**Background**

A regional authority for technical colleges equips its training workshops by public tender. Students will run assembly, sorting and small-part handling on ordinary benches, standing next to the machine. The authority needs a desktop SCARA robot arm with four axes and a built-in controller, which college technicians can look after themselves. It will take 300 a year.

The maker is a mid-sized builder of automation equipment. It has machining, sheet-metal, welding, assembly and electrical test shops, and regular suppliers for castings, mouldings, profiles, gears, heat treatment, coatings, circuit boards and motion components.

**Goals**

- Carry 3 kg in normal work, and at most 35 N, at 600 mm reach.
- Travel 410 mm vertically at 400 mm/s.
- Turn ±90° at the shoulder, ±164° at the elbow and ±1080° at the wrist, at 145, 220 and 540°/s.
- Return to a taught point within ±0.05 mm.
- Let a person push the arm aside horizontally by hand.
- Stay up when power fails, yet let someone free an object trapped under the arm without power.
- Bring two four-core user cables and two 4 mm air tubes to the forearm, inside the machine.

**Constraints**

- Bench fixing: four M8 screws on a 200 mm square. The fixed base stays within 280 × 280 mm, and the machine within 950 mm of height.
- Tool interface: ISO 9409-1-50-4-M6.
- Mass: 28.5 kg at most, as the machines move between rooms.
- Supply: 48 V DC from a separate adapter, 960 W at most.
- Dry indoor rooms with ordinary workshop dust.
- ISO 10218-1, and the contact limits of ISO/TS 15066.
- Fuses and the plugs of the control electronics can be reached with hand tools while the robot stays bolted down.

The designer's answer:

**What the arm has to hold**

The greatest payload, 35 N at 0.6 m, puts 21 N m on the shoulder. I allow 5.1 kg for the upper arm, 4.0 kg for forearm and flange, and 4.8 kg for whatever carries them. Straight out, the shoulder then sees about 21 + 39 × 0.46 + 50 × 0.16 = 47 N m of tilt. At 145°/s the tip moves at 2.53 × 0.6 = 1.5 m/s. A repeatability of 0.05 mm at 600 mm is 0.005° at the shoulder, so play matters more than strength.

**Where to put 410 mm of lift**

The usual SCARA has a sliding quill at the wrist. For this stroke a 20 mm steel quill would be about 550 mm long and weigh 1.4 kg. At full reach that adds 1.4 × 0.6² = 0.5 kg m² to the 2.1 kg m² I expect with 3 kg on the flange, and a tall rod swings past students' faces. I lift the whole arm in a column instead. Gravity then acts on one axis only, and the three joints need no brakes.

The column is a 150 mm square 6063 extrusion, 816 mm long, open in front. One die gives the walls, screw bosses and rail pads; milling adds the seats and windows. A strip in the middle of the opening leaves two 28 mm slots, through which two 24 mm legs carry the shoulder. A closed tube with rails on its face would twist less, but it would leave rails and screw fully exposed on its front.

Two size 15 rails stand on the back wall, with blocks 135 mm apart. With the arm straight ahead, the weights' moment about the lift's screw, which holds them up, is about 66 N m. That is 66 / 0.135 = 490 N on each pair of blocks, which are rated at 11.4 kN each.

The lifted mass with payload is 17.4 kg, or 171 N. A toothed belt on a 16 mm radius would ask 2.7 N m of the motor, so it would need a reducer. A 16 × 10 ball screw asks 0.27 N m before friction. The 400 W servo gives 1.27 N m, about 700 N at the nut, and 400 mm/s is 2,400 rpm of its 3,000. Its 1.3 N m brake holds the arm. To free a trapped object, a plug comes out of the cap and a 5 mm key winds the screw against the brake.

**Joints that a hand can push**

A strain wave gear of 50:1 would fit, but it multiplies the rotor's inertia by 2,500. At 11:1 the factor is 121. I therefore use low-ratio toothed belts and frameless torque motors. One stage of 11:1 on an 18-tooth pinion would need 198 teeth at 5 mm pitch, a wheel 315 mm across. Two stages fit inside a link 130 mm wide.

| Joint | Ratio | Rated / peak torque, with 5% belt loss |
|---|---|---|
| Shoulder | 11 | 7.8 / 21.9 N m |
| Elbow | 8.1 | 3.2 / 9.3 N m |
| Wrist | 5 | 1.2 / 3.3 N m |

The shoulder reaches full speed in about 2.1 × 2.53 / 21.9 = 0.24 s. The elbow, with about 0.34 kg m², takes 0.14 s.

The shoulder's second stage needs 86 mm between centres, and its axis is only 75 mm ahead of the column. So the motor goes into the upper arm and the large pulley is fixed to the shoulder housing: the arm pulls itself round. The elbow's motor lies upside down in the same arm, and the wrist's is in the forearm.

Bolted crossed roller bearings, 55 × 120 × 15 and 35 × 95 × 15, carry shoulder and elbow. Each takes tilt and thrust in 15 mm of height and leaves a hollow middle. The wrist runs in two angular contact bearings 30 mm apart. The first belts are tensioned by sliding the motors, the second by an eccentric that draws the whole drive plate along its link.

Shoulder and elbow end on polyurethane pads at 91° and 165°, one degree past their ranges. A shoulder overrun carries ½ × 2.1 × 2.53² = 6.7 J. If it squeezes the 20 mm pad by a quarter, a linear spring would push back with 2 × 6.7 / 0.005 = 2.7 kN. Rubber stiffens, so I count on 2.8 kN, and the pin that meets the pad is toughened 42CrMo4. The wrist has no stop.

**Making 300 a year**

Links, shoulder housing and carriage are milled from 6061. Their bearing seats and drive faces need machining anyway, and 300 a year gives little reason for casting tools. Milling asks for open pockets with 7.5 mm corners, so both links are tubs that open downward. The flat lids are laser-cut 5052. The three output pulleys are turned from bought HTD 5M toothed bar, so their teeth come ready made.

**Wires through three moving axes**

Power and bus, two user cables and two air tubes climb a duct and a drag chain inside the column, and pass through the right leg. They go down through the 32 mm shoulder bore and the 26 mm elbow bore. They are held on both sides of these two joints, so that no plug takes the twist. Each rotary motor carries its own drive board, so one five-core cable serves all three.

Power board, main board and fuses sit on a door in the column's left wall. It comes off with six screws and opens on its leads. The lift drive's supply, motor and encoder plugs are reached through the socket panel's window, its logic plug through the door's opening. A stop cuts motor power after the axes have braked, but leaves logic and gripper supplied.

**Order of building**

Rails go into the column first, then carriage, shoulder housing and screw as one unit. The ball nut is tightened with the carriage at the bottom and, later, the top bearing with it at the top, so both find the screw's own line. The base with its electronics follows, then strip, top plate and the clip with the key. The upper arm is built on the bench and hung under the housing, and the forearm under that. In service, the elbow drive comes out with only the long lid off.

**Check against the brief**

- Reach: 325 + 275 = 600 mm, met.
- Payload: to be tested. The lift has 700 N against 171 N, and the guides 11.4 kN a block against 490 N a pair. But the joints' mean torque over a working cycle must be worked out against their rated torque, and the tilt ratings of the crossed roller bearings must still be confirmed against 47 N m at the shoulder and about 15 N m at the elbow.
- Lift: 410 mm, met as drawn but with no margin, as the carriage just touches two rubber buffers at each end. Tolerances can eat into that, so they must be added up and the buffers shortened to suit. 400 mm/s is met by calculation on the way up, and to be tested on the way down, where the force limit below may ask for less.
- Joint ranges: each joint reaches its own range, but not in every combination. With the shoulder at 90° and the elbow folded more than about 135° toward the column, the forearm would strike it, so the controller must bar that corner, which isn't set up yet. The wrist's ±1080° holds only with no air tube or lead on the tool; with tubes it is kept within ±170°.
- Joint speeds: to be tested under load.
- Repeatability: to be tested. Encoders sit on the motors, so belt stretch is not seen. The open column is also soft in twist, tied only by its end plates, and may need settling time; how far it twists has to be worked out before release.
- Pushing by hand: to be tested.
- Power failure: the brake holds with 1.3 N m against 0.27 N m, met. Freeing by key works, but at 10 mm a turn and an estimated 2.5 N m it is slow. I chose it because a brake released by hand would let the unbalanced arm sink, but whether it frees a hand soon enough stays open: it must be timed, and the authority asked. The key sits in a clip on the column's back, and the plug has a 10 mm tab to pull it by, as a flush one would have to be prised out: nobody has to search for a tool while a hand is caught.
- Cables and air: met to the forearm. The tubes end beside the flange, but the user sockets are about 200 mm behind the wrist axis, so a tool's lead runs outside from there.
- Size: base 250 × 250 mm and height 855 mm to the tip of the plug's tab, met.
- Bench and tool patterns: four holes for M8 on a 200 mm square and four M6 threads on a 50 mm circle, met. The tool flange's rim is turned to the standard's 63 mm; at 82 mm, tools could centre only in its 31.5 mm recess.
- Mass: missed. The sum is about 32.2 kg against 28.5 kg; base, column and lift drive make up 18.4 kg of it. What base plate, column and links can shed must be worked out, as a thinner column twists more; if it falls short of 3.7 kg plus the weight of the bands named below, I must ask the authority whether it accepts a heavier machine.
- Supply: all four axes at peak force and full speed give 560 + 55 + 36 + 31 = 682 W. That leaves 278 W for losses, electronics and gripper; to be tested.
- Dust: to be tested. The slots have no seals, so the machine suits dry rooms only, and the rails need cleaning; the bands named below must keep dust out as well.
- Service access: met, though the drive boards of shoulder and wrist lie above their motors, so these drives may have to be lowered to reach the plugs.
- ISO 10218-1 and contact forces: missed as drawn, and to be tested once changed. The weak spot is the 28 mm slots: fingers fit into them in the legs' path, and the lift can push with 1,400 N, plus 171 N of weight on the way down, against the 140 N that ISO/TS 15066 allows on a clamped hand. Bands that travel with the legs must close the slots, at some cost in mass; their path past the legs and round the column's ends has to be worked out. A safety-rated force limit must stop the lift and back it off before a hand is pressed harder than that; how it measures the force has to be worked out, and how fast the arm may then descend has to be tested. Shoulder and elbow together swing the tip at 1.5 + 3.84 × 0.275 = 2.6 m/s; the speed and torque allowed beside a student must be worked out, and the controller held to them. The model below has no bands, no force limit and no lighter parts yet, and these three, with the points left open above, hold up its release.

One more limit for the user: the cover under the elbow hangs 6 mm lower than the tool flange's face, and plugs in its sockets hang lower still, so tall fixtures must stay clear of it.

design.py (build123d, millimetres) builds the pieces and their assembly, and ends with product, the parts list, where each made piece names the folder of its shop programs. Its other words: bodies: what moves as one, the first standing still; joins: how the copies of a body hold; joints: a tree, each at 0 in the pose drawn; stops: copies that meet at the end of a range; couples: gears, screws, belts and cables; cables: drawn only; order: each copy with the way it comes from, and how far; show: about six seconds of the product at work; stands: false if it is held, hung or bolted down; mounted: what a wall, door or bench holds; slings: cloth or cord fast to two bodies; carries: the load of its use; yearly: how many are made in a year; spec: the ratings, loads, sizes and flows of such a product; drives: what moves each axis; tools: tool points with their payload; unit: two parts of one bought reducer or screw. Part 1 of 4:

FILE: design.py
"""Four-axis collaborative SCARA arm: 410 mm lift, links of 325 and 275 mm, 3 kg payload."""
import math
from types import SimpleNamespace

from build123d import *


# ---------------------------------------------------------------- axes and pose
SHOULDER_Y, ARM_L, FORE_L = -150, 325, 275
LIFT_UP, STROKE = 10, 410
SHOULDER_RANGE, ELBOW_RANGE, WRIST_RANGE = 90, 164, 1080
SHOULDER_POSE, ELBOW_POSE = -35, 139  # from straight ahead
HOUSING_Z, ARM_Z, FORE_Z = 667, 574, 504  # undersides

# ---------------------------------------------------------------- shop sizes
PITCH = {3: 0.5, 4: 0.7, 5: 0.8, 6: 1.0}
CLEAR = {3: 3.4, 4: 4.5, 5: 5.5, 6: 6.6, 8: 9}
SPOT = {3: 6.5, 4: 8, 5: 9.5, 6: 11, 8: 15}  # counterbores
PRESS, SLIP = -0.02, 0.02  # reamed dowel holes
SEAT, JOURNAL, BOND = 0.02, 0.004, 0.04  # on the diameter: ball bearings slide in their housings (H7) and are pressed on their shafts (k5); glued seats
LID_T, SHEET_T, SHEET_R, BOARD_T = 3.04, 1.9, 2, 1.6
LID_GAP, LEAD_IN, EDGE = 0.35, 0.5, 0.8
CORNER_R, SMALL_R = 7.5, 5  # inside corners of deep and of shallow pockets
LOBE_R, RIB_W, RIB_IN = 3.5, 12, 15  # screw bosses on the walls

# ---------------------------------------------------------------- base and column
BASE_W, BASE_T, BASE_R, BENCH_PITCH = 250, 15, 15, 200
BENCH_DOWELS = [(-80, -100), (80, 100)]
COLUMN_W, COLUMN_R, COLUMN_L, CAP_T = 150, 12, 816, 14
COLUMN_TOP, HALF = BASE_T + COLUMN_L, COLUMN_W / 2
OPENING, STRIP_W, STRIP_T, STRIP_R = 100, 44, 10, 3
SIDE_WALL, BACK_WALL, LIP_T = 4, 5, 6
BOSS_X, BOSS_Y, SIDE_BOSS, SIDE_RIBS = 56, 58, (67, -52), (-24, 0, 24)
PAD_X, PAD_Y, SEAT_Y = (14, 34), 55, 57  # rail pads as extruded and as milled
CORNER_SCREWS = [(x, y) for x in (-63, 63) for y in (-65, 65)]
FOOT_SCREWS = CORNER_SCREWS + [(x, 68) for x in (-24, 24)]
COLUMN_DOWELS = [SIDE_BOSS, (0, 67)]
WINDOW_Y, WINDOW_H, WINDOW_R = (-21, 57), 97, 6
HATCH, REBATE = (104, 148), (131, 157)  # in the left wall, open to the base plate
STRIP_Y = STRIP_T / 2 - HALF
STRIP_SCREWS = [(-13, STRIP_Y), (13, STRIP_Y)]
STRIP_L, STRIP_PIN_HOLE = COLUMN_L - 0.7, (5.1, 10)  # its top slides on a pin
TOP_T, CAP_WALL, CAP_GAP, CAP_NOTCH, CAP_SEAM = 10, 2.5, 0.2, 32, 0.8
PLUG_HOLE, PLUG_HEAD, PLUG_H, PLUG_GRIP, PLUG_L = 8, 11, 1.5, 2.5, 8  # over the end of the ball screw
PLUG_TAB = (9, 2, 10)  # to pull it by
CAP_SCREWS = [(x, y) for x in (-48, 48) for y in (-48, 48)]
STRIP_CAP_SCREWS = [(-13, -52), (13, -52)]

# ---------------------------------------------------------------- lift
RAIL_X, RAIL_W, RAIL_L, RAIL_Z, RAIL_PITCH, RAIL_HOLES, RAIL_SINK = 25, 15, 644, 507, 60, 11, 5.3
BLOCK_H, BLOCK_W, BLOCK_L, BLOCK_PITCH, BLOCK_Z = 24, 34, 61.4, 26, (640, 775)
RAIL_STEPS = [(k - (RAIL_HOLES - 1) / 2) * RAIL_PITCH for k in range(RAIL_HOLES)]
RAIL_SCREWS = [(x, RAIL_Z + s) for x in (-RAIL_X, RAIL_X) for s in RAIL_STEPS]
BLOCK_HOLES = [(a * BLOCK_PITCH / 2, b * BLOCK_PITCH / 2) for a in (-1, 1) for b in (-1, 1)]
SCREW_Y, SCREW_D, SCREW_LEAD, SCREW_Z, SCREW_TOP, FLOAT = -13, 16, 10, 250, 821, 1
HAND_KEY = (5, 6)  # hexagon socket in the screw's top end
KEY_ARMS, KEY_BEND, KEY_AT = (80, 28), 7.5, (10, HALF + 4, 775)  # the L-key for it, and where its bend starts
KEY_CLIP, CLIP_SCREWS = (760, 24, 1, 6.7), [(0, 752), (0, 768)]  # on the column's back: middle, length, wall and depth
ALIGN, ALIGN_HOLE = 0.75, 5.5  # ball nut and top bearing shift so far each way on their M4 screws, until these are tightened
TOP_HOUSING_D, TOP_HOUSING_T, TOP_HOUSING_PCD, TOP_LIP, TOP_SINK, TOP_BORE = 48, 10, 38, 1, 5.3, 18
NUT_D, NUT_L, NUT_FLANGE, NUT_T, NUT_FLATS, NUT_PCD, NUT_SINK = 28, 57, 48, 10, 40, 38, 8
NUT_ANGLES = (45, 90, 135, 225, 270, 315)
CARRIAGE_Z, CARRIAGE_W, CARRIAGE_T, CARRIAGE_ENDS = 712.5, 96, 12, (-100.5, 93.5)
CARRIAGE_NECK = (87, 60)  # the drag chain's loop passes beside it
CARRIAGE_BACK = SEAT_Y - BLOCK_H
CARRIAGE_FACE = CARRIAGE_BACK - CARRIAGE_T
LEG_X, LEG_Y, LEG_H, FORK = (24, 48), -45, 75, 25
LEG_MID, LEG_GRIP, LEG_MOUTH = sum(LEG_X) / 2, 47, 15
LEG_SCREWS = [(x, z) for x in (-LEG_MID, LEG_MID) for z in (-29.5, 29.5)]
LEG_DOWELS = [(-LEG_MID, 18), (LEG_MID, -18)]
BLOCK_SCREWS = [(x + a, z - CARRIAGE_Z + b) for x in (-RAIL_X, RAIL_X) for z in BLOCK_Z for a, b in BLOCK_HOLES]
DECK_Z, DECK_T, DECK_FRONT, BRACKET_DROP = 178, 12, -61.5, 60
DECK = [(-55, DECK_FRONT), (55, DECK_FRONT), (55, -45), (70, -45), (70, 38), (46, 38), (46, SEAT_Y), (-66, SEAT_Y), (-66, -50), (-55, -50)]
BRACKET_SCREWS = [(x, z) for x in (-RAIL_X, RAIL_X) for z in (128, 152)]
BRACKET_DOWELS = [(x, 140) for x in (-RAIL_X, RAIL_X)]
SERVO_W, SERVO_L, SERVO_PILOT, SERVO_PCD, SERVO_FLANGE, SERVO_SHAFT = 60, 130, 50, 70, 7, (14, 30)  # 60 mm servo flange
SUPPORT_W, SUPPORT_D, SUPPORT_GAP, SUPPORT_BAR = 96, 54, 52, 22
SUPPORT_H = SCREW_Z - DECK_Z
SUPPORT_SCREWS = [(x, y) for x in (-38, 38) for y in (-18, 18)]
SUPPORT_DOWELS = [(-38, 0), (38, 4)]
RETAINER_D, RETAINER_T, RETAINER_PCD = 47, 5, 37
JOURNAL_L, DRIVE_END, LOCK_NUT, COUPLING = 26, (10, 15), (20, 8), (32, 39, 183)
HUB_L, HUB_SCREW = 13, (11, 4.5)  # the coupling's clamping hubs
LOW_BUFFERS = [(-LEG_MID, 0), (LEG_MID, 0)]
HIGH_BUFFERS = [(x, CARRIAGE_BACK - CARRIAGE_T / 2) for x in (-10, 10)]
CHAIN_X, CHAIN_W, CHAIN_H, CHAIN_INSIDE, CHAIN_R, CHAIN_LINK, CHAIN_CHEEK, CHAIN_TAB = 58, 24, 19, (16, 15), 38, 20, 2, 3
CHAIN_REAR, CHAIN_FIXED, CHAIN_TOP = 47, 555, 773  # the standing leg; its fixed end, at mid-stroke; the middle of the loop
CHAIN_FRONT, CHAIN_END = CHAIN_REAR - 2 * CHAIN_R, CARRIAGE_Z + LEG_H / 2
CHAIN_FOOT = [(51.5, CHAIN_FIXED - dz) for dz in (6, 16)]
CHAIN_HEAD = [(28, CHAIN_FRONT + dy) for dy in (-6, 6)]
GUIDE_T, GUIDE_R, GUIDE_W, GUIDE_D, GUIDE_PLAY = 1.21, 1.5, 25.5, 22, 1
GUIDE_X, GUIDE_L, DUCT_L, DUCT_W = CHAIN_X - CHAIN_W / 2 - GUIDE_PLAY - GUIDE_T, 600, 345, 21
GUIDE_SCREWS = [(60, DECK_Z + dz) for dz in (30, 180, 330)]
CLINCH_HOLE, CLINCH_SERRATION, CLINCH_NUT = 4.2, 4.28, (6.3, 1.5, 0.9)

# ---------------------------------------------------------------- base compartment
FOOT_L = 18  # flange of the sheet parts
COVER_W, COVER_H, COVER_Y = 108, DECK_Z - BASE_T, DECK_FRONT - 2.5  # the deck backs its upper edge
COVER_FEET = [(-42, 12), (42, 12)]
DOOR_SCREWS = [(x, z) for x in (-61, 61) for z in (26, 87, 148)]
STANDOFF_L = 8
BOARD_SIZE, BOARD_EDGE, POWER_Z, MAIN_Z = (92, 62), 4, 44, 111
BOARD_HOLES = [(a * (BOARD_SIZE[0] / 2 - BOARD_EDGE), b * (BOARD_SIZE[1] / 2 - BOARD_EDGE)) for a in (-1, 1) for b in (-1, 1)]
PANEL_X, PANEL_Y, PANEL_GAP = HALF - SIDE_WALL - 0.5, sum(WINDOW_Y) / 2, 0.5
PANEL_W, PANEL_H = WINDOW_Y[1] - WINDOW_Y[0] - 2 * PANEL_GAP, WINDOW_H - 2 * PANEL_GAP
PANEL_SCREWS = [(x, z) for x in (-32, 32) for z in (4.5, WINDOW_H - 4.5)]
FRAME_X, FRAME_H, FRAME_T, FRAME_CUT = (-44, 39.5), 102, 12, ((-34, 36), (8.5, 88.5))  # behind the panel
FRAME_FEET = [(-39, FRAME_T / 2), (24, FRAME_T / 2)]
# Panel units: thread, flange, length in front, length behind, mouth
UNITS = {"Power inlet": (20, 24, 4, 16, 16), "Power switch": (16, 18, 2, 20, 13), "Ethernet socket": (20, 24, 4, 18, 0),
         "M8 socket": (10, 13, 3, 12, 8), "M16 socket": (18, 21, 4, 15, 14), "Air union": (12, 15, 4, 16, 4)}
UNIT_NUT_T, UNIT_PLAY = 3, 0.5
PANEL_UNITS = [("Power inlet", 20, 21), ("Power switch", -14, 21), ("Ethernet socket", 21, 46), ("M8 socket", -4, 44), ("M8 socket", -4, 62),
               ("M8 socket", -4, 80), ("Air union", 13, 80), ("Air union", 26.5, 68.5)]
DSUB_AT, DSUB_PITCH, DSUB_CUT, DSUB_SLOT = (-26, 60), 47, (11.4, 42.5), 3.1  # IEC 60807-3, shell B, mounted from behind
JACK_D, JACK_PITCH, JACK_FLATS, JACK_H, JACK_STUD = 2.845, 0.635, 4.75, 4.5, 5.5  # 4-40 UNC
RESISTOR_AT, RESISTOR_FEET = (0, 40), [(-20, -10.5), (20, 10.5)]
LIFT_BOARD_AT = (8, -11)
HEAT_PAD, HEAT_PAD_AT = (56, 12, 3.5), (-8, 8)  # under the lift drive's switches

# ---------------------------------------------------------------- shoulder housing
SHOULDER_R, HOUSING_H, HOUSING_BACK, HOUSING_STEP = 65, 85, 73, 6
HOUSING_WALL, HOUSING_REAR, HOUSING_FLOOR, HOUSING_RIM = 5, 12, 28, 2
WELL_R, WELL_FLOOR = 37.5, 12  # for the screws of the hub
HOUSING_LOBES = [(x * 57.5, 36) for x in (-1, 1)] + [(x * 57.5 * math.cos(math.radians(45)), -57.5 * math.sin(math.radians(45))) for x in (-1, 1)]
SHOULDER_BORE, LEG_BORE, HUB_R, SPIGOT_L = 32, 17, 39.5, 4
LEG_BUSH = (15, LEG_BORE - 0.1, 11, 23, 1)  # lines each mouth of the cable way
HUB_DOWEL = (0, 22)  # clocks the shoulder pulley to the housing
JUNCTION_SIZE, JUNCTION_AT = (24, 68), (-41, 12)  # the board where the harness parts
JUNCTION_HOLES = [(0, b * (JUNCTION_SIZE[1] / 2 - BOARD_EDGE)) for b in (-1, 1)]
STOP_OVER = 1  # shoulder and elbow meet their buffers so far past their ranges
STOP_PIN, STOP_SINK, STOP_GROOVE, STOP_ROOF, STOP_CORNER = (16, 19), 9, (42, 61.5), 22, 3  # the shoulder's pin, and its groove under the housing
SHOULDER_PAD, SHOULDER_PAD_R = (12, 20, 18), 50.5
ANCHOR_W, ANCHOR_H, ANCHOR_FOOT, ANCHOR_WAIST, ANCHOR_R, HARNESS_D = 18, 16, 38.5, 8, 41, 12  # holds the harness on a joint's axis
ANCHOR_FEET = [(x, ANCHOR_R - HARNESS_D / 2) for x in (-5, 5)]
TIE_Z, TIE_W, TIE_T, TIE_HEAD = 10, 3.6, 1.2, (6.4, 4.6, 6.2)

# ---------------------------------------------------------------- upper arm
ELBOW_R, ARM_H, NECK_H = 52, 74, 18
ARM_IN, ARM_CEILING, ARM_RIM, ARM_LOBE = (61, 48.5), 70, 1.5, 6.5
# Bolted crossed roller bearings: bore, outside, width, rollers' circle, inner and outer bolt circle, thread, counterbore depth, first outer screw
BIG_RING = SimpleNamespace(d=55, od=120, b=15, pitch=85, pci=65, pco=105, m=5, sink=5.4, turn=0)
SMALL_RING = SimpleNamespace(d=35, od=95, b=15, pitch=66, pci=45, pco=83, m=4, sink=4.4, turn=22.5)
NECK_SEAT, ELBOW_SEAT, ELBOW_LEDGE, RING_GRIP = 80, 52, 302, 10
SUN_T, SUN_Z, SUN_SPIGOT = 23, 44.5, 10.5
ELBOW_HUB, ELBOW_BORE, ELBOW_PILOT, ELBOW_PCD, ELBOW_T, ELBOW_TEETH_Z, ELBOW_GRIP = 32, 26, 34, 55, 17, 9.5, 20
DOG_HUB, DOG_R, DOG_W, DOG_H, DOG_BLEND = 30, 47, 4, 9.5, 3
STOP_FOOT, STOP_RIB, STOP_ARC, STOP_T, STOP_H, STOP_TIP, STOP_BLEND = 36, (49.5, 52.5), 32, 2.5, 12, 37, 2  # the elbow's stop; the drive's wheel passes behind it
ELBOW_PAD, ELBOW_PAD_R = (13, 7, 9.5), 40.2
LID_SPLIT = 274  # the long lid comes off, and the elbow drive comes out, with the forearm in place
SWITCH_REACH, SWITCH_T, STRIP_MAGNET = 22, 3, (3, 2)
# Home magnets: radius, the edge that is under the switch at zero, and the sweep from there, which covers one half of the axis's travel
SUN_MAGNET, ELBOW_MAGNET, WRIST_MAGNET = (46, -38, 100), (35, 220, -175), (17, 180, -180)

# ---------------------------------------------------------------- forearm and wrist
WRIST_R, FORE_H, FORE_BOSS, SKIRT, SKIRT_U = 44, 64, 4, 17, (20, 106)
FORE_WALL, FORE_CEILING, FORE_RIM, FORE_LOBE = 5, 60, 2.5, 7.5
POD_END, POD_R, DOME_R, DOME_FLAT, DOME_H = (95, 102), 6, 40, 18, 13
POD_WALL, POD_BOARD_Z, POD_WELL = 3, -8, (24, 9)
POD_SOCKETS = [(name, 72, v) for name, v in (("M8 socket", -29), ("M8 socket", -11), ("M8 socket", 7), ("M16 socket", 29))]
IO_SIZE, IO_AT = (76, 58), (13, 0)
IO_HOLES = [(a * (IO_SIZE[0] / 2 - BOARD_EDGE), b * (IO_SIZE[1] / 2 - BOARD_EDGE)) for a in (-1, 1) for b in (-1, 1)]
COLLAR_R, COLLAR_H, FLANGE_D, FLANGE_T, FLANGE_NECK, FLANGE_DROP = 31, 6, 63, 10, 57, 24
WRIST_SEAT, WRIST_LEDGE, WRIST_PILOT, WRIST_EAR, WRIST_PCD, WRIST_ANGLES = 14, 20, 28, (38.5, 7), 69, (0, 55, 110, 250, 305)
SPINDLE_BEARINGS, SPINDLE_END, SPINDLE_BORE, SPINDLE_PCD, SPINDLE_TEETH, SPINDLE_COLLAR = (-4, 26), -8, 14, 22, (39, 50), 17
TOOL_PCD, TOOL_PILOT, TOOL_PILOT_L = 50, 31.5, 6  # ISO 9409-1-50-4-M6
BELT_LEAD_IN, FLANGE_SPOT, FLANGE_GAP = 1, (6.1, 3.2), 1  # the gap lets the flange clamp the inner rings
AIR_OUTLETS, AIR_TURN = [(222, side * 27) for side in (-1, 1)], 157  # in the forearm's lid, beside the flange
ANCHOR_TURN, ANCHOR_BOSS = 135, 11  # the cable anchor's boss on the root's wall
AIR_NECK, AIR_PORT = 10, (14, 8)  # the elbow's diameter, and its mouth's reach and height

# ---------------------------------------------------------------- belt drives
B698, B6000, B6001, B6806 = (8, 19, 6), (10, 26, 8), (12, 28, 8), (30, 42, 7)
PLATE_T, PLATE_R, PLATE_BOSS, PLATE_LIP, TENSION = 5, 7, 17, 2, 1.5
THICK_PLATE, PLATE_BED = 9, (26, 103)  # keeps the countershaft upright under its belts; the large motor's bed runs right across it
ECCENTRIC_D, ECCENTRIC_L, ECCENTRIC_FLATS, ECCENTRIC_H, THROW = 7.1, 2.5, 10, 6, 0.8  # tensions the second belt
MOTOR_FLOOR, MOTOR_CAP_T, MOTOR_LIP, BOARD_GAP, BOARD_R, BOARD_PCD = 3, 3, 1.5, 3, 33, 58
WAVE_WASHER, WAVE_H, CAP_BOSS = (15.3, 18.6, 0.25), 1, (11, 0.8)  # preloads the motor's bearings, at this working height
BOARD_ANGLES, LEAD_ANGLE, SENSOR_ANGLE, PLUG_AT = (60, 180, 300), 120, 240, (29, 10)
LEAD_BUSH = (7, 8, 4, 12, 0.5)  # bore, outside, length, flange and its thickness
ENCODER_MAGNET, MAGNET_IN, PULLEY_SEAT = (6, 2.5), 2, 7.97
KEY_W, KEY_DEPTH, WHEEL_DISH = 4, 2.5, 4
END_WASHER, END_GAP = (22, 3.5), 1  # the countershaft stops short of its washer, which so clamps pulleys and inner rings
FIRST_PITCH, SECOND_PITCH, MOTOR_TEETH, SHAFT_FLAT = 3, 5, 24, 3.5  # HTD 3M and 5M
LAND, GROOVE_DEPTH, GROOVE_R, TIP_BLEND, BELT_BACK = 0.114, 0.42, 0.3, 0.1, 0.234  # HTD form (ISO 13050), in pitches
FLANK, BELT_TOOTH = 6, [(-0.33, -0.01), (-0.295, 0.13), (0, 0.405), (0.295, 0.13), (0.33, -0.01)]  # the groove's flank in degrees; the tooth that fills it


def polar(r, angle, about=(0, 0)):
    return (about[0] + r * math.cos(math.radians(angle)), about[1] + r * math.sin(math.radians(angle)))


def circle(diameter, count, turn=0, about=(0, 0)):
    return [polar(diameter / 2, turn + k * 360 / count, about) for k in range(count)]


def pitch_r(teeth, pitch):
    return teeth * pitch / (2 * math.pi)


def tip_r(teeth, pitch):
    return round(pitch_r(teeth, pitch) - LAND * pitch, 2)


def centres(n1, n2, belt, pitch):
    """Centre distance of two pulleys under an endless belt of so many teeth."""
    r1, r2, c = pitch_r(n1, pitch), pitch_r(n2, pitch), belt * pitch / 4
    for _ in range(30):
        a = math.asin((r1 - r2) / c)
        c = (belt * pitch - r1 * (math.pi + 2 * a) - r2 * (math.pi - 2 * a)) / (2 * math.cos(a))
    return c


def on_wall(r0, r1, length, u, side, inward=0):
    """A point at station u of a tapered link's flank, so far in from it."""
    a = math.asin((r0 - r1) / length)
    return (u, side * ((r0 - inward) / math.cos(a) - u * math.tan(a)))


def drive(name, axis, toward, then, z, flip, **sizes):
    """Lays out a two-stage drive in its link: output axis, countershaft, motor."""
    d = SimpleNamespace(name=name, axis=axis, toward=toward, then=then, z=z, flip=flip, **sizes)
    d.c2 = centres(d.output, d.pinion, d.belt2, SECOND_PITCH)
    d.c1 = centres(d.wheel, MOTOR_TEETH, d.belt1, FIRST_PITCH)
    d.counter = polar(d.c2, toward, axis)
    d.motor = polar(d.c1, then, d.counter)
    d.ratio = d.output / d.pinion * d.wheel / MOTOR_TEETH
    d.height = d.stack + 2 * d.overhang + 2 * MOTOR_FLOOR
    d.stack_z = MOTOR_FLOOR + 1 + d.overhang
    d.wheel_l, d.pinion_l = d.width1 + 3, d.width2 + 3
    d.wheel_key = d.wheel_l - WHEEL_DISH
    d.shaft_end = END_GAP - d.wheel_key - 1
    d.frame = Location((*d.counter, z), (0, 0, then)) * Rot(180 * flip, 0, 0)
    d.board_turn = (d.facing - then) * (-1 if flip else 1)
    d.cap_turn = 0 if d.lobed else d.board_turn + BOARD_ANGLES[0]
    d.pull = (toward - then) * (-1 if flip else 1)
    return d


def arm_wall(u, side, inward):
    return on_wall(*ARM_IN, ARM_L, u, side, inward)


def fore_wall(u, side, inward):
    return on_wall(ELBOW_R, WRIST_R, FORE_L, u, side, inward)


FRAME_70 = dict(od=70, gap_d=51, bore=40, rim=2, overhang=5, shell=38, pcd=78, lobed=True, lead_r=24.8, coil_r=27)
FRAME_50 = dict(od=50, gap_d=35, bore=26, rim=1.6, overhang=4, shell=32.5, pcd=BOARD_PCD, lobed=False, lead_r=20.2, coil_r=18.6)
SHOULDER = drive("Shoulder", (0, 0), -9, 30, 23.5, False, output=66, pinion=18, belt2=80, width2=20, wheel=72, belt1=89, width1=15,
                 pinion_key=18, stack=10, amps=5, torque=(0.75, 2.1), grams=(100, 114, 50), facing=-80, eccentric=1, **FRAME_70, plate=THICK_PLATE, boss=20, paired=True, nose=[(95, -41)],
                 mounts=[arm_wall(72, 1, RIB_IN), arm_wall(122, -1, RIB_IN), arm_wall(182, 1, RIB_IN), arm_wall(62, -1, 9)])
ELBOW = drive("Elbow", (ARM_L, 0), 170, 217, 52, True, output=52, pinion=16, belt2=69, width2=15, wheel=60, belt1=78, width1=9,
              pinion_key=14, stack=14, amps=3, torque=(0.42, 1.2), grams=(73, 50, 38), facing=180, eccentric=2, **FRAME_50, plate=THICK_PLATE, boss=26, paired=False,
              mounts=[arm_wall(210, 1, RIB_IN), arm_wall(165, -1, RIB_IN), arm_wall(242, -1, RIB_IN)], nose=[(260, 12), (251, 28)])
WRIST = drive("Wrist", (FORE_L, 0), 180, 180, 17.5, False, output=32, pinion=16, belt2=69, width2=9, wheel=60, belt1=78, width1=9,
              pinion_key=10, stack=8, amps=2, torque=(0.25, 0.7), grams=(45, 50, 21), facing=180, eccentric=2, **FRAME_50, plate=PLATE_T, boss=20, paired=False, nose=[],
              mounts=[fore_wall(u, side, FORE_WALL + RIB_IN) for u, side in ((60, 1), (60, -1), (200, -1), (200, 1))])
DRIVES = (SHOULDER, ELBOW, WRIST)

# Screws of the lids and the pod
ARM_LID_SCREWS = [(ARM_LOBE - SHOULDER_R, 0)] + [on_wall(SHOULDER_R, ELBOW_R, ARM_L, u, side, ARM_LOBE) for u, side in
                                                 ((14, 1), (14, -1), (100, 1), (95, -1), (267, 1), (267, -1))]
ELBOW_LID_SCREWS = [on_wall(SHOULDER_R, ELBOW_R, ARM_L, 281, side, ARM_LOBE) for side in (1, -1)]
POD_SCREWS = [(FORE_LOBE - ELBOW_R, 0)] + [fore_wall(u, side, FORE_LOBE) for u in (24, 86) for side in (-1, 1)]
FORE_LID_SCREWS = [fore_wall(u, side, FORE_LOBE) for u in (112, 230) for side in (-1, 1)]
ELBOW_SCREWS, ELBOW_DOWEL = circle(ELBOW_PCD, 8, SMALL_RING.turn)[1:], circle(ELBOW_PCD, 8, SMALL_RING.turn)[:1]
WRIST_SCREWS = [polar(WRIST_PCD / 2, a) for a in WRIST_ANGLES]
SUN_POST = polar(SUN_MAGNET[0] + SWITCH_REACH, SUN_MAGNET[1] + 90)
ELBOW_POST = polar(ELBOW_MAGNET[0] + SWITCH_REACH, ELBOW_MAGNET[1], ELBOW.axis)
FLANGE_DOWEL = polar(SPINDLE_PCD / 2, 30)
WRIST_POST, WRIST_POST_Z = polar(WRIST_MAGNET[0] + SWITCH_REACH, WRIST_MAGNET[1], WRIST.axis), SPINDLE_TEETH[1] + 1 + SWITCH_T

# Cable clamps on the flanks: bore, station, side, height, slope
CLAMP_L, CLAMP_FOOT = 10, 2
ARM_CLAMPS = [(HARNESS_D, u, 1, z, slope) for u, z, slope in ((52, 13, 0), (145, 13, 0), (222, 24, 15), (274, 41, 40))]  # the last on the lids' screw boss
BUS_CLAMP, BUS_CLAMP_AT, BUS_CLAMP_TURN = 10, (166, 16), 62  # under the shoulder drive's plate, between the two motors
FORE_CLAMPS = [(5, 165, side, 10, 0) for side in (-1, 1)]
LEAD_CLAMP, LEAD_CLAMP_AT = 3, (200, 12)  # holds the wrist's home lead up over the belt

# Plugs and wire holes on the boards
POWER_PLUGS = {"inlet": (36, 5.5), "lift": (36, -6), "arm": (33, -15.5), "resistor": (30, -25.5), "thermal": (-2, -26.5), "brake": (-11, -26.5), "logic": (-31, -26.5),
               "switch": (11.5, 26.5), "stop": (-2.5, 26.5), "link": (-23.7, 26.5)}
LIFT_PLUGS = {"supply": (32, 1), "motor": (29.5, 20.5), "encoder": (32, -20), "logic": (-30, -20)}
MAIN_PLUGS = {"io": (32, 0), "ethernet": (22, -26), "link": (-14, -26)}
IO_PLUGS = {"bus": (22, 0), "gripper": (31, -13.5), "io": (31, 8)}
JUNCTION_ROWS, JUNCTION_X = (-15, 3.5, 18), 6  # bus and the two user cables; from the chain on the left, to the arm on the right
PLUG_MID, PLUG_TOP, SENSOR_R, PHASE_R = BOARD_T + 2.5, BOARD_T + 8, 31, 22.5
PHASE_ANGLES = (30, 270, 150)
PHASE_PADS = [polar(2.4, a, polar(PHASE_R, LEAD_ANGLE)) for a in PHASE_ANGLES]
PEG_D, PEG_BACK, PEG_SIDE, WIRE_HOLE = 3, 4.65, 3.85, 1.6  # Micro-Fit 3.0 headers


# ================================================================ features
def on_z(points, z, out=1):
    """Places on a level face that looks up (1) or down (-1)."""
    return [Location((x, y, z), (0 if out > 0 else 180, 0, 0)) for x, y in points]


def on_y(points, y, out=1):
    return [Location((x, y, z), (-90 * out, 0, 0)) for x, z in points]


def shifted(points, by):
    return [(x + by[0], y + by[1]) for x, y in points]


def hole(places, d, depth):
    with Locations(*places):
        Cylinder(d / 2, depth, align=(Align.CENTER, Align.CENTER, Align.MAX), mode=Mode.SUBTRACT)


def tapped(places, m, depth, through=False):
    """A blind thread has two pitches of tap drill under it."""
    hole(places, m, depth)
    if not through:
        hole(places, m - PITCH[m], depth + 2 * PITCH[m])


def counterbored(places, m, sink, depth):
    hole(places, CLEAR[m], depth)
    hole(places, SPOT[m], sink)


def countersunk(places, m, depth):
    hole(places, CLEAR[m], depth)
    r = 1.12 * m  # ISO 10642
    with Locations(*places):
        Cone(CLEAR[m] / 2, r, r - CLEAR[m] / 2, align=(Align.CENTER, Align.CENTER, Align.MAX), mode=Mode.SUBTRACT)


def bearing_seat(part, outside, z, depth, at=(0, 0), out=1, fit=SEAT):
    hole(on_z([at], z, out), outside + fit, depth)
    chamfer(rims(part, (outside + fit) / 2, z, at), LEAD_IN)


def slab(sketch, z0, z1, mode=Mode.ADD):
    """Extrudes a sketch between two levels."""
    extrude(sketch.moved(Pos(0, 0, z0)), amount=z1 - z0, dir=(0, 0, 1), mode=mode)


def pocket(sketch, z0, z1):
    slab(sketch, z0, z1, Mode.SUBTRACT)


def drum(r, z0, z1, at=(0, 0), mode=Mode.ADD):
    with Locations((*at, (z0 + z1) / 2)):
        Cylinder(r, z1 - z0, mode=mode)


def block(x, y, z, mode=Mode.ADD):
    with Locations((sum(x) / 2, sum(y) / 2, sum(z) / 2)):
        Box(abs(x[1] - x[0]), abs(y[1] - y[0]), abs(z[1] - z[0]), mode=mode)


def turned(profile, mode=Mode.ADD):
    """Revolves (r, z) points about Z."""
    with BuildSketch(Plane.XZ) as section:
        Polygon(*profile, align=None)
    revolve(section.sketch, Axis.Z, mode=mode)


def level(part, z):
    """The largest level face of a part at height z."""
    return max((f for f in part.faces().filter_by(Plane.XY) if abs(f.center().Z - z) < 1e-4), key=lambda f: f.area)


def rims(part, r, z, at=(0, 0)):
    return [e for e in part.edges().filter_by(GeomType.CIRCLE) if abs(e.radius - r) < 1e-4 and (e.arc_center - Vector(*at, z)).length < 1e-4]


def corners(builder, convex=True):
    """The sharp corners of a sketch that point out of it, or into it."""
    found = []
    for face in builder.faces():
        for vertex in face.vertices():
            p = Vector(vertex)
            ways = [(e % 0) if (e @ 0 - p).length < 1e-5 else -(e % 1) for e in face.edges() if not e.is_closed and min((e @ t - p).length for t in (0, 1)) < 1e-5]
            if len(ways) == 2 and (ways[0] + ways[1]).length > 0.02 and face.is_inside(p + (ways[0] + ways[1]).normalized() * 0.05) == convex:
                found.append(vertex)
    return found


def rect(x, y, mode=Mode.ADD):
    with Locations((sum(x) / 2, sum(y) / 2)):
        Rectangle(abs(x[1] - x[0]), abs(y[1] - y[0]), mode=mode)


def discs(points, r, mode=Mode.ADD):
    with Locations(*points):
        Circle(r, mode=mode)


def link_outline(r0, r1, length):
    """Two round ends and the tangents between them."""
    a = math.degrees(math.asin((r0 - r1) / length))
    with BuildSketch() as outline:
        with BuildLine():
            root = CenterArc((0, 0), r0, 90 - a, 180 + 2 * a)
            tip = CenterArc((length, 0), r1, a - 90, 180 - 2 * a)
            Line(root @ 1, tip @ 0)
            Line(tip @ 1, root @ 0)
        make_face()
    return outline.sketch


def less_lobes(room, points, pairs=()):
    """Takes the screw bosses out of a pocket's outline; a pair of screws shares one."""
    with BuildSketch() as left:
        add(room)
        discs(points, LOBE_R, Mode.SUBTRACT)
        for a, b in pairs:
            SlotCenterPoint((Vector(a) + Vector(b)) / 2, b, 2 * LOBE_R, mode=Mode.SUBTRACT)
        fillet(corners(left), CORNER_R)
    return left.sketch


def less_ribs(room, points):
    """Takes ribs that reach in from the flanks out of a pocket's outline."""
    with BuildSketch() as left:
        add(room)
        with Locations(*[(u, v + math.copysign(RIB_IN, v)) for u, v in points]):
            SlotCenterToCenter(2 * RIB_IN, RIB_W, rotation=90, mode=Mode.SUBTRACT)
        fillet(corners(left), CORNER_R)
    return left.sketch


def sector(r0, r1, start, sweep):
    with BuildSketch() as ring:
        with BuildLine():
            inner, outer = (CenterArc((0, 0), r, start, sweep) for r in (r0, r1))
            Line(inner @ 0, outer @ 0)
            Line(inner @ 1, outer @ 1)
        make_face()
    return ring.sketch


def magnet_groove(r, start, sweep):
    with BuildSketch() as slot:
        with BuildLine(mode=Mode.PRIVATE) as path:
            CenterArc((0, 0), r, min(start, start + sweep), abs(sweep))
        SlotArc(path.edge(), STRIP_MAGNET[0] + 0.1)
    return slot.sketch


def toothed_section(teeth, pitch):
    """An HTD pulley's outline, with a groove on +x: round roots, straight flanks and blended tips."""
    r, root, blend, flank = tip_r(teeth, pitch), GROOVE_R * pitch, TIP_BLEND * pitch, math.radians(FLANK)
    centre, along = Vector(r - GROOVE_DEPTH * pitch + root, 0), Vector(math.cos(flank), math.sin(flank))
    across = Vector(-along.Y, along.X)
    foot = centre + across * (root + blend)
    eye = foot + along * (math.sqrt(foot.dot(along) ** 2 + (r - blend) ** 2 - foot.length ** 2) - foot.dot(along))  # the blend's centre
    side = [centre + across * root, eye - across * blend, eye + (eye.normalized() - across).normalized() * blend, eye.normalized() * r]
    other = [Vector(p.X, -p.Y) for p in side]
    with BuildSketch() as section:
        with BuildLine(mode=Mode.PRIVATE) as groove:
            ThreePointArc(other[0], centre - Vector(root, 0), side[0])
            for points in (side, other):
                Line(*points[:2])
                ThreePointArc(*points[1:])
            ThreePointArc(side[3], polar(r, 180 / teeth), other[3].rotate(Axis.Z, 360 / teeth))
        make_face([edge.rotate(Axis.Z, k * 360 / teeth) for k in range(teeth) for edge in groove.edges()])
    return section.sketch


def from_toothed_bar(teeth, profile):
    """Bought HTD 5M bar, turned to a profile of (r, z) points whose largest radius is the bar's."""
    heights, tips = [z for _, z in profile], tip_r(teeth, SECOND_PITCH)
    slab(toothed_section(teeth, SECOND_PITCH), min(heights), max(heights))
    turned([(r + (r == tips), z) for r, z in profile], Mode.INTERSECT)


# ================================================================ base and column
def wall_place(origin, inward):
    """Frame of a sheet wall: x along it, y toward the middle of the column, z up from the base plate."""
    return Location((*origin, BASE_T), (0, 0, inward - 90))


COVER_AT, PANEL_AT = wall_place((0, COVER_Y), 90), wall_place((PANEL_X, PANEL_Y), 180)
COVER_SCREWS, FRAME_SCREWS = ([tuple((at * Pos(x, y)).position)[:2] for x, y in feet] for at, feet in ((COVER_AT, COVER_FEET), (PANEL_AT, FRAME_FEET)))
LIFT_BOARD_SCREWS = shifted(BOARD_HOLES, LIFT_BOARD_AT)


def make_base_plate():
    with BuildPart() as plate:
        with BuildSketch():
            RectangleRounded(BASE_W, BASE_W, BASE_R)
        extrude(amount=BASE_T)
        chamfer(level(plate, BASE_T).outer_wire().edges(), EDGE)
        counterbored(on_z([(a * BENCH_PITCH / 2, b * BENCH_PITCH / 2) for a in (-1, 1) for b in (-1, 1)], BASE_T), 8, 8.5, BASE_T)
        hole(on_z(BENCH_DOWELS, BASE_T), 8 + SLIP, BASE_T)
        hole(on_z(COLUMN_DOWELS, BASE_T), 5 + PRESS, 8)
        counterbored(on_z(FOOT_SCREWS, 0, -1), 6, 6.5, BASE_T)
        counterbored(on_z(STRIP_SCREWS + FRAME_SCREWS, 0, -1), 4, 6.5, BASE_T)
        tapped(on_z(COVER_SCREWS, BASE_T), 4, 8)
        tapped(on_z(LIFT_BOARD_SCREWS + shifted(RESISTOR_FEET, RESISTOR_AT), BASE_T), 3, 9)
    return plate.part


def column_section():
    """The extrusion: open in front, with screw bosses in the corners, rail pads on the back and ribs on the left."""
    inner = HALF - SIDE_WALL
    with BuildSketch() as room:
        rect((-inner, inner), (LIP_T - HALF, HALF - BACK_WALL))
        for a in (-1, 1):
            rect((a * PAD_X[0], a * PAD_X[1]), (PAD_Y, HALF), Mode.SUBTRACT)
            for b in (-1, 1):
                rect((a * BOSS_X, a * HALF), (b * BOSS_Y, b * HALF), Mode.SUBTRACT)
        rect((SIDE_BOSS[0] - 5, HALF), (-HALF, SIDE_BOSS[1] + 5), Mode.SUBTRACT)
        rect((-6, 6), (COLUMN_DOWELS[1][1] - 5, HALF), Mode.SUBTRACT)
        for y in SIDE_RIBS:
            rect((-HALF, 4 - inner), (y - 2, y + 2), Mode.SUBTRACT)
        fillet(room.vertices(), 1)
    with BuildSketch() as section:
        RectangleRounded(COLUMN_W, COLUMN_W, COLUMN_R)
        add(room.sketch, mode=Mode.SUBTRACT)
        rect((-OPENING / 2, OPENING / 2), (-HALF, 0), Mode.SUBTRACT)
        fillet([v for v in section.vertices() if abs(abs(v.X) - OPENING / 2) < 1e-4 and abs(v.Y + HALF) < 1e-4], STRIP_R)
    return section.sketch


SEAT_X = (-(RAIL_X - RAIL_W / 2), RAIL_X - RAIL_W / 2 - 0.3)  # the left rail lies against its shoulder


def make_column():
    with BuildPart() as column:
        extrude(column_section(), amount=COLUMN_L)
        for x in SEAT_X:
            block((x, math.copysign(PAD_X[1] + 1, x)), (PAD_Y - 1, SEAT_Y), (0, COLUMN_L), Mode.SUBTRACT)
        with BuildSketch(Plane.YZ.offset(HALF)):
            with Locations((sum(WINDOW_Y) / 2, 0)):
                RectangleRounded(WINDOW_Y[1] - WINDOW_Y[0], 2 * WINDOW_H, WINDOW_R)
        extrude(amount=-SIDE_WALL, mode=Mode.SUBTRACT)
        for (width, height), depth in ((REBATE, SHEET_T), (HATCH, 2 * SIDE_WALL)):
            with BuildSketch(Plane.YZ.offset(-HALF)):
                RectangleRounded(width, 2 * height, WINDOW_R)
            extrude(amount=depth, mode=Mode.SUBTRACT)
        tapped([Location((SHEET_T - HALF, y, z), (0, -90, 0)) for y, z in DOOR_SCREWS], 3, 8)
        hole(on_y(shifted(GUIDE_SCREWS, (0, -BASE_T)), HALF), CLEAR[3], HALF - BOSS_Y)
        tapped(on_y(shifted(CLIP_SCREWS, (0, -BASE_T)), HALF), 3, 7)
        tapped(on_y(shifted(RAIL_SCREWS, (0, -BASE_T)), SEAT_Y, -1), 4, 8)
        tapped(on_y(shifted(BRACKET_SCREWS, (0, -BASE_T)), SEAT_Y, -1), 5, 9.5)
        hole(on_y(shifted(BRACKET_DOWELS, (0, -BASE_T)), SEAT_Y, -1), 5 + PRESS, 8)
        tapped(on_z(FOOT_SCREWS, 0, -1), 6, 14)
        tapped(on_z(CORNER_SCREWS, COLUMN_L), 5, 13)
        hole(on_z(COLUMN_DOWELS, 0, -1) + on_z(COLUMN_DOWELS, COLUMN_L), 5 + SLIP, 10)
    return column.part


def strip_section():
    with BuildSketch() as section:
        RectangleRounded(STRIP_W, STRIP_T, STRIP_R)
    return section.sketch


def make_centre_strip():
    with BuildPart() as strip:
        extrude(strip_section(), amount=STRIP_L)
        tapped(on_z(shifted(STRIP_SCREWS, (0, -STRIP_Y)), 0, -1), 4, 10)
        hole(on_z([(0, 0)], STRIP_L), *STRIP_PIN_HOLE)
    return strip.part


TOP_HOUSING_SCREWS = circle(TOP_HOUSING_PCD, 4, 45)


def make_top_plate():
    inset = CAP_WALL + 0.4
    with BuildPart() as plate:
        with BuildSketch() as outline:
            RectangleRounded(COLUMN_W - 2 * inset, COLUMN_W - 2 * inset, COLUMN_R - inset)
            with Locations((0, -HALF)):
                RectangleRounded(STRIP_W + 12, 2 * (STRIP_T + 2), SMALL_R, mode=Mode.SUBTRACT)
        extrude(amount=TOP_T)
        hole(on_z([(0, SCREW_Y)], TOP_T), TOP_BORE, TOP_T)
        hole(on_z(shifted(TOP_HOUSING_SCREWS, (0, SCREW_Y)), TOP_T), ALIGN_HOLE, TOP_T)
        hole(on_z(shifted(TOP_HOUSING_SCREWS, (0, SCREW_Y)), TOP_T), SPOT[6], TOP_SINK)
        counterbored(on_z(CORNER_SCREWS, TOP_T), 5, 5.5, TOP_T)
        hole(on_z(COLUMN_DOWELS, TOP_T), 5 + PRESS, TOP_T)
        tapped(on_z(CAP_SCREWS + STRIP_CAP_SCREWS, TOP_T), 3, TOP_T, True)
        tapped(on_z(HIGH_BUFFERS, TOP_T), 4, TOP_T, True)
    return plate.part


def make_cap():
    with BuildPart() as cap:
        with BuildSketch() as outline:
            RectangleRounded(COLUMN_W, COLUMN_W, COLUMN_R)
            with Locations((0, -HALF)):
                RectangleRounded(STRIP_W + 2 * CAP_SEAM, 2 * CAP_NOTCH, SMALL_R + CAP_SEAM, mode=Mode.SUBTRACT)
            fillet(corners(outline), 2)
        extrude(amount=CAP_T - CAP_GAP)
        chamfer(level(cap, CAP_T - CAP_GAP).outer_wire().edges(), 1.5 * EDGE)
        with BuildSketch():
            RectangleRounded(COLUMN_W - 2 * CAP_WALL, COLUMN_W - 2 * CAP_WALL, COLUMN_R - CAP_WALL)
        extrude(amount=TOP_T - CAP_GAP, mode=Mode.SUBTRACT)
        hole(on_z([(0, SCREW_Y)], CAP_T - CAP_GAP), PLUG_HOLE, CAP_T)
        hole(on_z([(0, SCREW_Y)], CAP_T - CAP_GAP), PLUG_HEAD + 0.5, PLUG_H)
        countersunk(on_z(CAP_SCREWS, CAP_T - CAP_GAP), 3, CAP_T)
    return cap.part


def make_strip_cap():
    """Screwed to the top plate; its pin steadies the top of the centre strip."""
    with BuildPart() as cap:
        with BuildSketch() as outline:
            rect((-STRIP_W / 2, STRIP_W / 2), (0, CAP_NOTCH - CAP_SEAM))
            fillet(outline.vertices().group_by(Axis.Y)[-1], SMALL_R)
            fillet(outline.vertices().group_by(Axis.Y)[0], 2)
        extrude(amount=CAP_T)
        chamfer(level(cap, CAP_T).outer_wire().edges(), 1.5 * EDGE)
        block((-STRIP_W, STRIP_W), (STRIP_T, CAP_NOTCH), (0, TOP_T), Mode.SUBTRACT)
        countersunk(on_z(shifted(STRIP_CAP_SCREWS, (0, HALF)), CAP_T), 3, CAP_T)
        hole(on_z([(0, STRIP_T / 2)], 0, -1), 5 + PRESS, 8)
    return cap.part


def sheet_wall(width, height, foot, holes, m):
    """An upright sheet with a foot bent inward."""
    with BuildSketch(Plane.YZ) as section:
        Polygon((0, 0), (foot, 0), (foot, SHEET_T), (SHEET_T, SHEET_T), (SHEET_T, height), (0, height), align=None)
        fillet([v for v in section.vertices() if Vector(v).length < 1e-4], SHEET_R + SHEET_T)
        fillet([v for v in section.vertices() if (Vector(v) - Vector(SHEET_T, SHEET_T)).length < 1e-4], SHEET_R)
    extrude(section.sketch, amount=width / 2, both=True)
    hole(on_z(holes, SHEET_T), CLEAR[m], SHEET_T)


def make_front_cover():
    with BuildPart() as cover:
        sheet_wall(COVER_W, COVER_H, FOOT_L, COVER_FEET, 4)
    return cover.part


STANDOFFS = [(x, z + y) for z in (POWER_Z, MAIN_Z) for x, y in BOARD_HOLES]
JACK_POSTS = [(DSUB_AT[0], DSUB_AT[1] + b * DSUB_PITCH / 2) for b in (-1, 1)]


def make_service_door():
    """Lies flush in the left wall and carries the power and main boards, which come out with it, fuses and plugs in full view."""
    with BuildPart() as door:
        with BuildSketch():
            with Locations((0, REBATE[1] / 2)):
                RectangleRounded(REBATE[0] - 2 * PANEL_GAP, REBATE[1] - 2 * PANEL_GAP, WINDOW_R - PANEL_GAP)
            discs(DOOR_SCREWS, CLEAR[3] / 2, Mode.SUBTRACT)
        extrude(amount=SHEET_T)
        hole(on_z(STANDOFFS, SHEET_T), CLINCH_HOLE, SHEET_T)
    return door.part


def make_socket_panel():
    """Comes off from outside, and opens the way to the servo's plugs on the lift board."""
    with BuildPart() as panel:
        with BuildSketch() as blank:
            with Locations((0, WINDOW_H / 2)):
                RectangleRounded(PANEL_W, PANEL_H, WINDOW_R - PANEL_GAP)
            for name, x, z in PANEL_UNITS:
                discs([(x, z)], (UNITS[name][0] + UNIT_PLAY) / 2, Mode.SUBTRACT)
            discs(PANEL_SCREWS, CLEAR[3] / 2, Mode.SUBTRACT)
            with Locations(DSUB_AT):
                RectangleRounded(*DSUB_CUT, 2, mode=Mode.SUBTRACT)
                SlotCenterToCenter(DSUB_PITCH, DSUB_SLOT, rotation=90, mode=Mode.SUBTRACT)
        extrude(amount=SHEET_T)
    return panel.part


def make_panel_frame():
    """Stands on the base plate behind the column's window, and takes the push of the plugs."""
    with BuildPart() as frame:
        with BuildSketch() as cut:
            rect(*FRAME_CUT)
            fillet(cut.vertices(), SMALL_R)
        with BuildSketch() as outline:
            rect(FRAME_X, (0, FRAME_H))
            fillet(outline.vertices(), 2)
            add(cut.sketch, mode=Mode.SUBTRACT)
        extrude(outline.sketch, amount=-FRAME_T)
        tapped(on_z(PANEL_SCREWS, 0), 3, 7)
        left, right = on_y([(x, -y) for x, y in FRAME_FEET], 0, -1)
        tapped([left], 4, 10)
        tapped([right], 4, FRAME_CUT[1][0], True)
    return frame.part


# ================================================================ lift
SERVO_SCREWS = circle(SERVO_PCD, 4, 45, (0, SCREW_Y))
NUT_SCREWS = [polar(NUT_PCD / 2, a) for a in NUT_ANGLES]


def make_lift_bracket():
    """Deck for the servo and the screw support, with a flange that sits on the rail seats."""
    with BuildPart() as bracket:
        with BuildSketch() as outline:
            Polygon(*DECK, align=None)
            fillet(corners(outline, False), CORNER_R)
            fillet(corners(outline), 2)
            with Locations((0, PAD_Y - 1 + 10)):  # clears the shoulders of the rail seats
                RectangleRounded(2 * RAIL_X - 6, 20, CORNER_R, mode=Mode.SUBTRACT)
        extrude(amount=-BRACKET_DROP)
        block((-HALF, HALF), (-HALF, SEAT_Y - DECK_T), (-BRACKET_DROP, -DECK_T), Mode.SUBTRACT)
        for a in (-1, 1):
            block((a * (PAD_X[1] + 2), a * HALF), (0, HALF), (-BRACKET_DROP, -DECK_T), Mode.SUBTRACT)
        bearing_seat(bracket, SERVO_PILOT, -DECK_T, DECK_T, (0, SCREW_Y), -1, 2 * SLIP)
        tapped(on_z(SERVO_SCREWS, 0), 5, DECK_T, True)
        hole(on_z(shifted(SUPPORT_SCREWS, (0, SCREW_Y)), 0), CLEAR[5], DECK_T)
        hole(on_z(shifted(SUPPORT_DOWELS, (0, SCREW_Y)), 0), 5 + SLIP, DECK_T)
        hole(on_y(shifted(BRACKET_SCREWS, (0, -DECK_Z)), SEAT_Y), CLEAR[5], DECK_T)
        hole(on_y(shifted(BRACKET_DOWELS, (0, -DECK_Z)), SEAT_Y), 5 + SLIP, DECK_T)
    return bracket.part


def make_screw_support():
    """A bridge over the coupling; it holds the fixed bearings of the ball screw."""
    with BuildPart() as support:
        with BuildSketch():
            RectangleRounded(SUPPORT_W, SUPPORT_D, 3)
        extrude(amount=SUPPORT_H)
        block((-SUPPORT_GAP / 2, SUPPORT_GAP / 2), (-SUPPORT_D, SUPPORT_D), (0, SUPPORT_H - SUPPORT_BAR), Mode.SUBTRACT)
        bearing_seat(support, B6001[1], SUPPORT_H, 2 * B6001[2])
        hole(on_z([(0, 0)], SUPPORT_H), B6001[1] - 4, SUPPORT_BAR)
        tapped(on_z(circle(RETAINER_PCD, 4, 45), SUPPORT_H), 4, 9)
        tapped(on_z(LOW_BUFFERS, SUPPORT_H), 6, 12)
        tapped(on_z(SUPPORT_SCREWS, 0, -1), 5, 10)
        hole(on_z(SUPPORT_DOWELS, 0, -1), 5 + PRESS, 8)
    return support.part


RETAINER_GAP = 0.3  # the screws draw the nose onto the outer ring
RETAINER = [(11.5, 0), (13.5, 0), (13.5, RETAINER_GAP), (RETAINER_D / 2, RETAINER_GAP), (RETAINER_D / 2, RETAINER_T - LEAD_IN), (RETAINER_D / 2 - LEAD_IN, RETAINER_T), (11.5, RETAINER_T)]


def make_bearing_retainer():
    with BuildPart() as retainer:
        turned(RETAINER)
        hole(on_z(circle(RETAINER_PCD, 4, 45), RETAINER_T), CLEAR[4], RETAINER_T)
    return retainer.part


def top_housing_profile():
    r, seat, lip = TOP_HOUSING_D / 2, (B6000[1] + BOND) / 2, B6000[1] / 2 - 2
    return [(lip, 0), (r, 0), (r, TOP_HOUSING_T - LEAD_IN), (r - LEAD_IN, TOP_HOUSING_T), (seat + LEAD_IN, TOP_HOUSING_T), (seat, TOP_HOUSING_T - LEAD_IN), (seat, TOP_LIP), (lip, TOP_LIP)]


def make_top_bearing_housing():
    """Has no pilot: it finds its place under the top plate with the carriage at the top of its stroke, and is tightened there."""
    with BuildPart() as housing:
        turned(top_housing_profile())
        tapped(on_z(TOP_HOUSING_SCREWS, TOP_HOUSING_T), 4, TOP_HOUSING_T, True)
    return housing.part


GUIDE_AT = Pos(GUIDE_X, BOSS_Y, DECK_Z)

GUIDE_NUTS, CHAIN_NUTS = (shifted(points, (-GUIDE_X, -DECK_Z)) for points in (GUIDE_SCREWS, CHAIN_FOOT))


def make_chain_guide():
    """With the column's right wall, a trough for the chain's standing leg, and under that a duct for the harness."""
    with BuildPart() as guide:
        with BuildSketch() as section:
            for inset, mode in ((0, Mode.ADD), (GUIDE_T, Mode.SUBTRACT)):
                with Locations((GUIDE_W, -GUIDE_D / 2)):
                    RectangleRounded(2 * (GUIDE_W - inset), GUIDE_D - 2 * inset, GUIDE_R + GUIDE_T - inset, mode=mode)
            rect((0, GUIDE_W), (-GUIDE_D, 0), Mode.INTERSECT)
        extrude(amount=GUIDE_L)
        for x, z in ((0, DUCT_L), (DUCT_W, 0)):
            block((x, GUIDE_W), (-GUIDE_D, GUIDE_R + GUIDE_T - GUIDE_D), (z, GUIDE_L), Mode.SUBTRACT)
        hole(on_y(GUIDE_NUTS + CHAIN_NUTS, 0), CLINCH_HOLE, GUIDE_T)
    return guide.part


def make_carriage():
    """A plate on the four blocks; its upper bar takes the ball nut, and the bar and two lugs below it carry the shoulder housing."""
    (low, high), (neck, waist) = CARRIAGE_ENDS, CARRIAGE_NECK
    side = [(neck / 2, low), (neck / 2, -waist), (CARRIAGE_W / 2, -LEG_H / 2), (CARRIAGE_W / 2, LEG_H / 2), (neck / 2, waist), (neck / 2, high)]
    with BuildPart() as carriage:
        with BuildSketch(Plane.XZ.offset(-CARRIAGE_BACK)) as back:
            Polygon(*side, *[(-x, z) for x, z in side[::-1]], align=None)
            fillet(corners(back, False), 2 * CORNER_R)
            fillet(back.vertices().group_by(Axis.Y)[0] + back.vertices().group_by(Axis.Y)[-1], 4)
        extrude(amount=CARRIAGE_T)
        block((-CARRIAGE_W / 2, CARRIAGE_W / 2), (LEG_Y, CARRIAGE_FACE), (FORK / 2, LEG_H / 2))
        for a in (-1, 1):
            block((a * LEG_X[0], a * LEG_X[1]), (LEG_Y, CARRIAGE_FACE), (-LEG_H / 2, -FORK / 2))
        hole(on_z([(0, SCREW_Y)], LEG_H / 2), NUT_FLANGE + 2 * ALIGN, NUT_SINK)
        hole(on_z([(0, SCREW_Y)], LEG_H / 2), NUT_D + 2 * ALIGN, (LEG_H - FORK) / 2)
        tapped(on_z(shifted(NUT_SCREWS, (0, SCREW_Y)), LEG_H / 2 - NUT_SINK), 4, 11)
        hole(on_y(BLOCK_SCREWS, CARRIAGE_BACK), CLEAR[4], CARRIAGE_T)
        tapped(on_z(CHAIN_HEAD, LEG_H / 2), 3, 8)
        counterbored(on_y(LEG_SCREWS, CARRIAGE_BACK), 6, CARRIAGE_BACK - LEG_Y - LEG_GRIP, CARRIAGE_BACK - LEG_Y)
        hole(on_y(LEG_DOWELS, LEG_Y, -1), 5 + PRESS, 8)
    return carriage.part


# ================================================================ shoulder
RING_TOP = ARM_Z + NECK_SEAT + BIG_RING.b - HOUSING_Z  # the bearing's upper face, in the housing


def housing_outline(inset, back):
    with BuildSketch() as outline:
        Circle(SHOULDER_R - inset)
        rect((inset - SHOULDER_R, SHOULDER_R - inset), (0, back))
        fillet(outline.vertices().group_by(Axis.Y)[-1], CORNER_R + 1 if inset else 3)
    return outline.sketch


# A pad at each end of the groove: the pin touches its face, and the groove's end wall backs it
PAD_ANGLE = SHOULDER_RANGE + STOP_OVER + math.degrees(math.asin((STOP_PIN[0] + SHOULDER_PAD[1]) / BIG_RING.pco))
SHOULDER_PADS = [Rot(0, 0, side * PAD_ANGLE - 90) * Pos(SHOULDER_PAD_R, 0, STOP_ROOF - SHOULDER_PAD[2]) for side in (-1, 1)]
HOUSING_ANCHOR = Pos(0, HARNESS_D / 2, HOUSING_FLOOR)


def stop_groove():
    with BuildSketch() as groove:
        add(sector(*STOP_GROOVE, -90 - PAD_ANGLE, 2 * PAD_ANGLE))
        with Locations(*[Rot(0, 0, side * PAD_ANGLE - 90) * Pos(SHOULDER_R / 2, 0) for side in (-1, 1)]):
            Rectangle(SHOULDER_R, SHOULDER_PAD[1])
        Circle(STOP_GROOVE[1], mode=Mode.INTERSECT)
        Circle(STOP_GROOVE[0], mode=Mode.SUBTRACT)
        fillet(corners(groove), STOP_CORNER)
    return groove.sketch


def make_shoulder_housing():
    leg_end, mid = LEG_Y - SHOULDER_Y, CARRIAGE_Z - HOUSING_Z
    with BuildPart() as housing:
        with BuildSketch(Plane.XY.offset(HOUSING_STEP)) as outline:
            add(housing_outline(0, HOUSING_BACK))
            for a in (-1, 1):
                rect((a * LEG_X[0], a * LEG_X[1]), (HOUSING_BACK, leg_end))
            fillet(corners(outline, False), CORNER_R)
            fillet(corners(outline), 1.5)
        extrude(amount=HOUSING_H - HOUSING_STEP)
        chamfer(level(housing, HOUSING_H).outer_wire().edges(), LEAD_IN)
        drum(SHOULDER_R, 0, HOUSING_STEP)
        # Labyrinth over the bearing, hub on its inner ring, pilot in its bore
        drum(BIG_RING.od / 2 + 1, 0, RING_TOP + 1.5, mode=Mode.SUBTRACT)
        drum(HUB_R, RING_TOP, HOUSING_STEP)
        drum(BIG_RING.d / 2 - 0.01, RING_TOP - SPIGOT_L, RING_TOP)
        chamfer(rims(housing, BIG_RING.d / 2 - 0.01, RING_TOP - SPIGOT_L), LEAD_IN)
        pocket(less_lobes(housing_outline(HOUSING_WALL, HOUSING_BACK - HOUSING_REAR), HOUSING_LOBES), HOUSING_FLOOR, HOUSING_H)
        pocket(housing_outline(HOUSING_RIM, HOUSING_BACK - 6), HOUSING_H - LID_T, HOUSING_H)
        drum(WELL_R, WELL_FLOOR, HOUSING_FLOOR, mode=Mode.SUBTRACT)
        pocket(stop_groove(), 0, STOP_ROOF)
        hole(on_z([(0, 0)], WELL_FLOOR), SHOULDER_BORE, 2 * WELL_FLOOR)
        chamfer(rims(housing, SHOULDER_BORE / 2, WELL_FLOOR), 2)
        hole(on_z(circle(BIG_RING.pci, 8), WELL_FLOOR), CLEAR[5], WELL_FLOOR)
        hole(on_z([HUB_DOWEL], RING_TOP - SPIGOT_L, -1), 5 + SLIP, 10)
        over_groove, behind = shifted(JUNCTION_HOLES, JUNCTION_AT)
        tapped(on_z([over_groove], HOUSING_FLOOR), 3, HOUSING_FLOOR - STOP_ROOF, True)
        tapped(on_z([behind] + shifted(ANCHOR_FEET, (0, HARNESS_D / 2)), HOUSING_FLOOR), 3, 7)
        tapped(on_z(HOUSING_LOBES, HOUSING_H - LID_T), 3, 7)
        tapped(on_y(shifted(LEG_SCREWS, (0, mid)), leg_end), 6, 15)
        hole(on_y(shifted(LEG_DOWELS, (0, mid)), leg_end), 5 + SLIP, 10)
        hole(on_y([(LEG_MID, mid)], leg_end), LEG_BORE, leg_end - HOUSING_BACK + HOUSING_REAR + 2)
        block(LEG_X, (leg_end - LEG_MOUTH, leg_end), (mid - FORK / 2, mid + FORK / 2), Mode.SUBTRACT)  # room for the harness to turn in
    return housing.part


def make_shoulder_lid():
    with BuildPart() as lid:
        extrude(housing_outline(HOUSING_RIM + LID_GAP, HOUSING_BACK - 6 - LID_GAP), amount=LID_T)
        countersunk(on_z(HOUSING_LOBES, LID_T), 3, LID_T)
    return lid.part
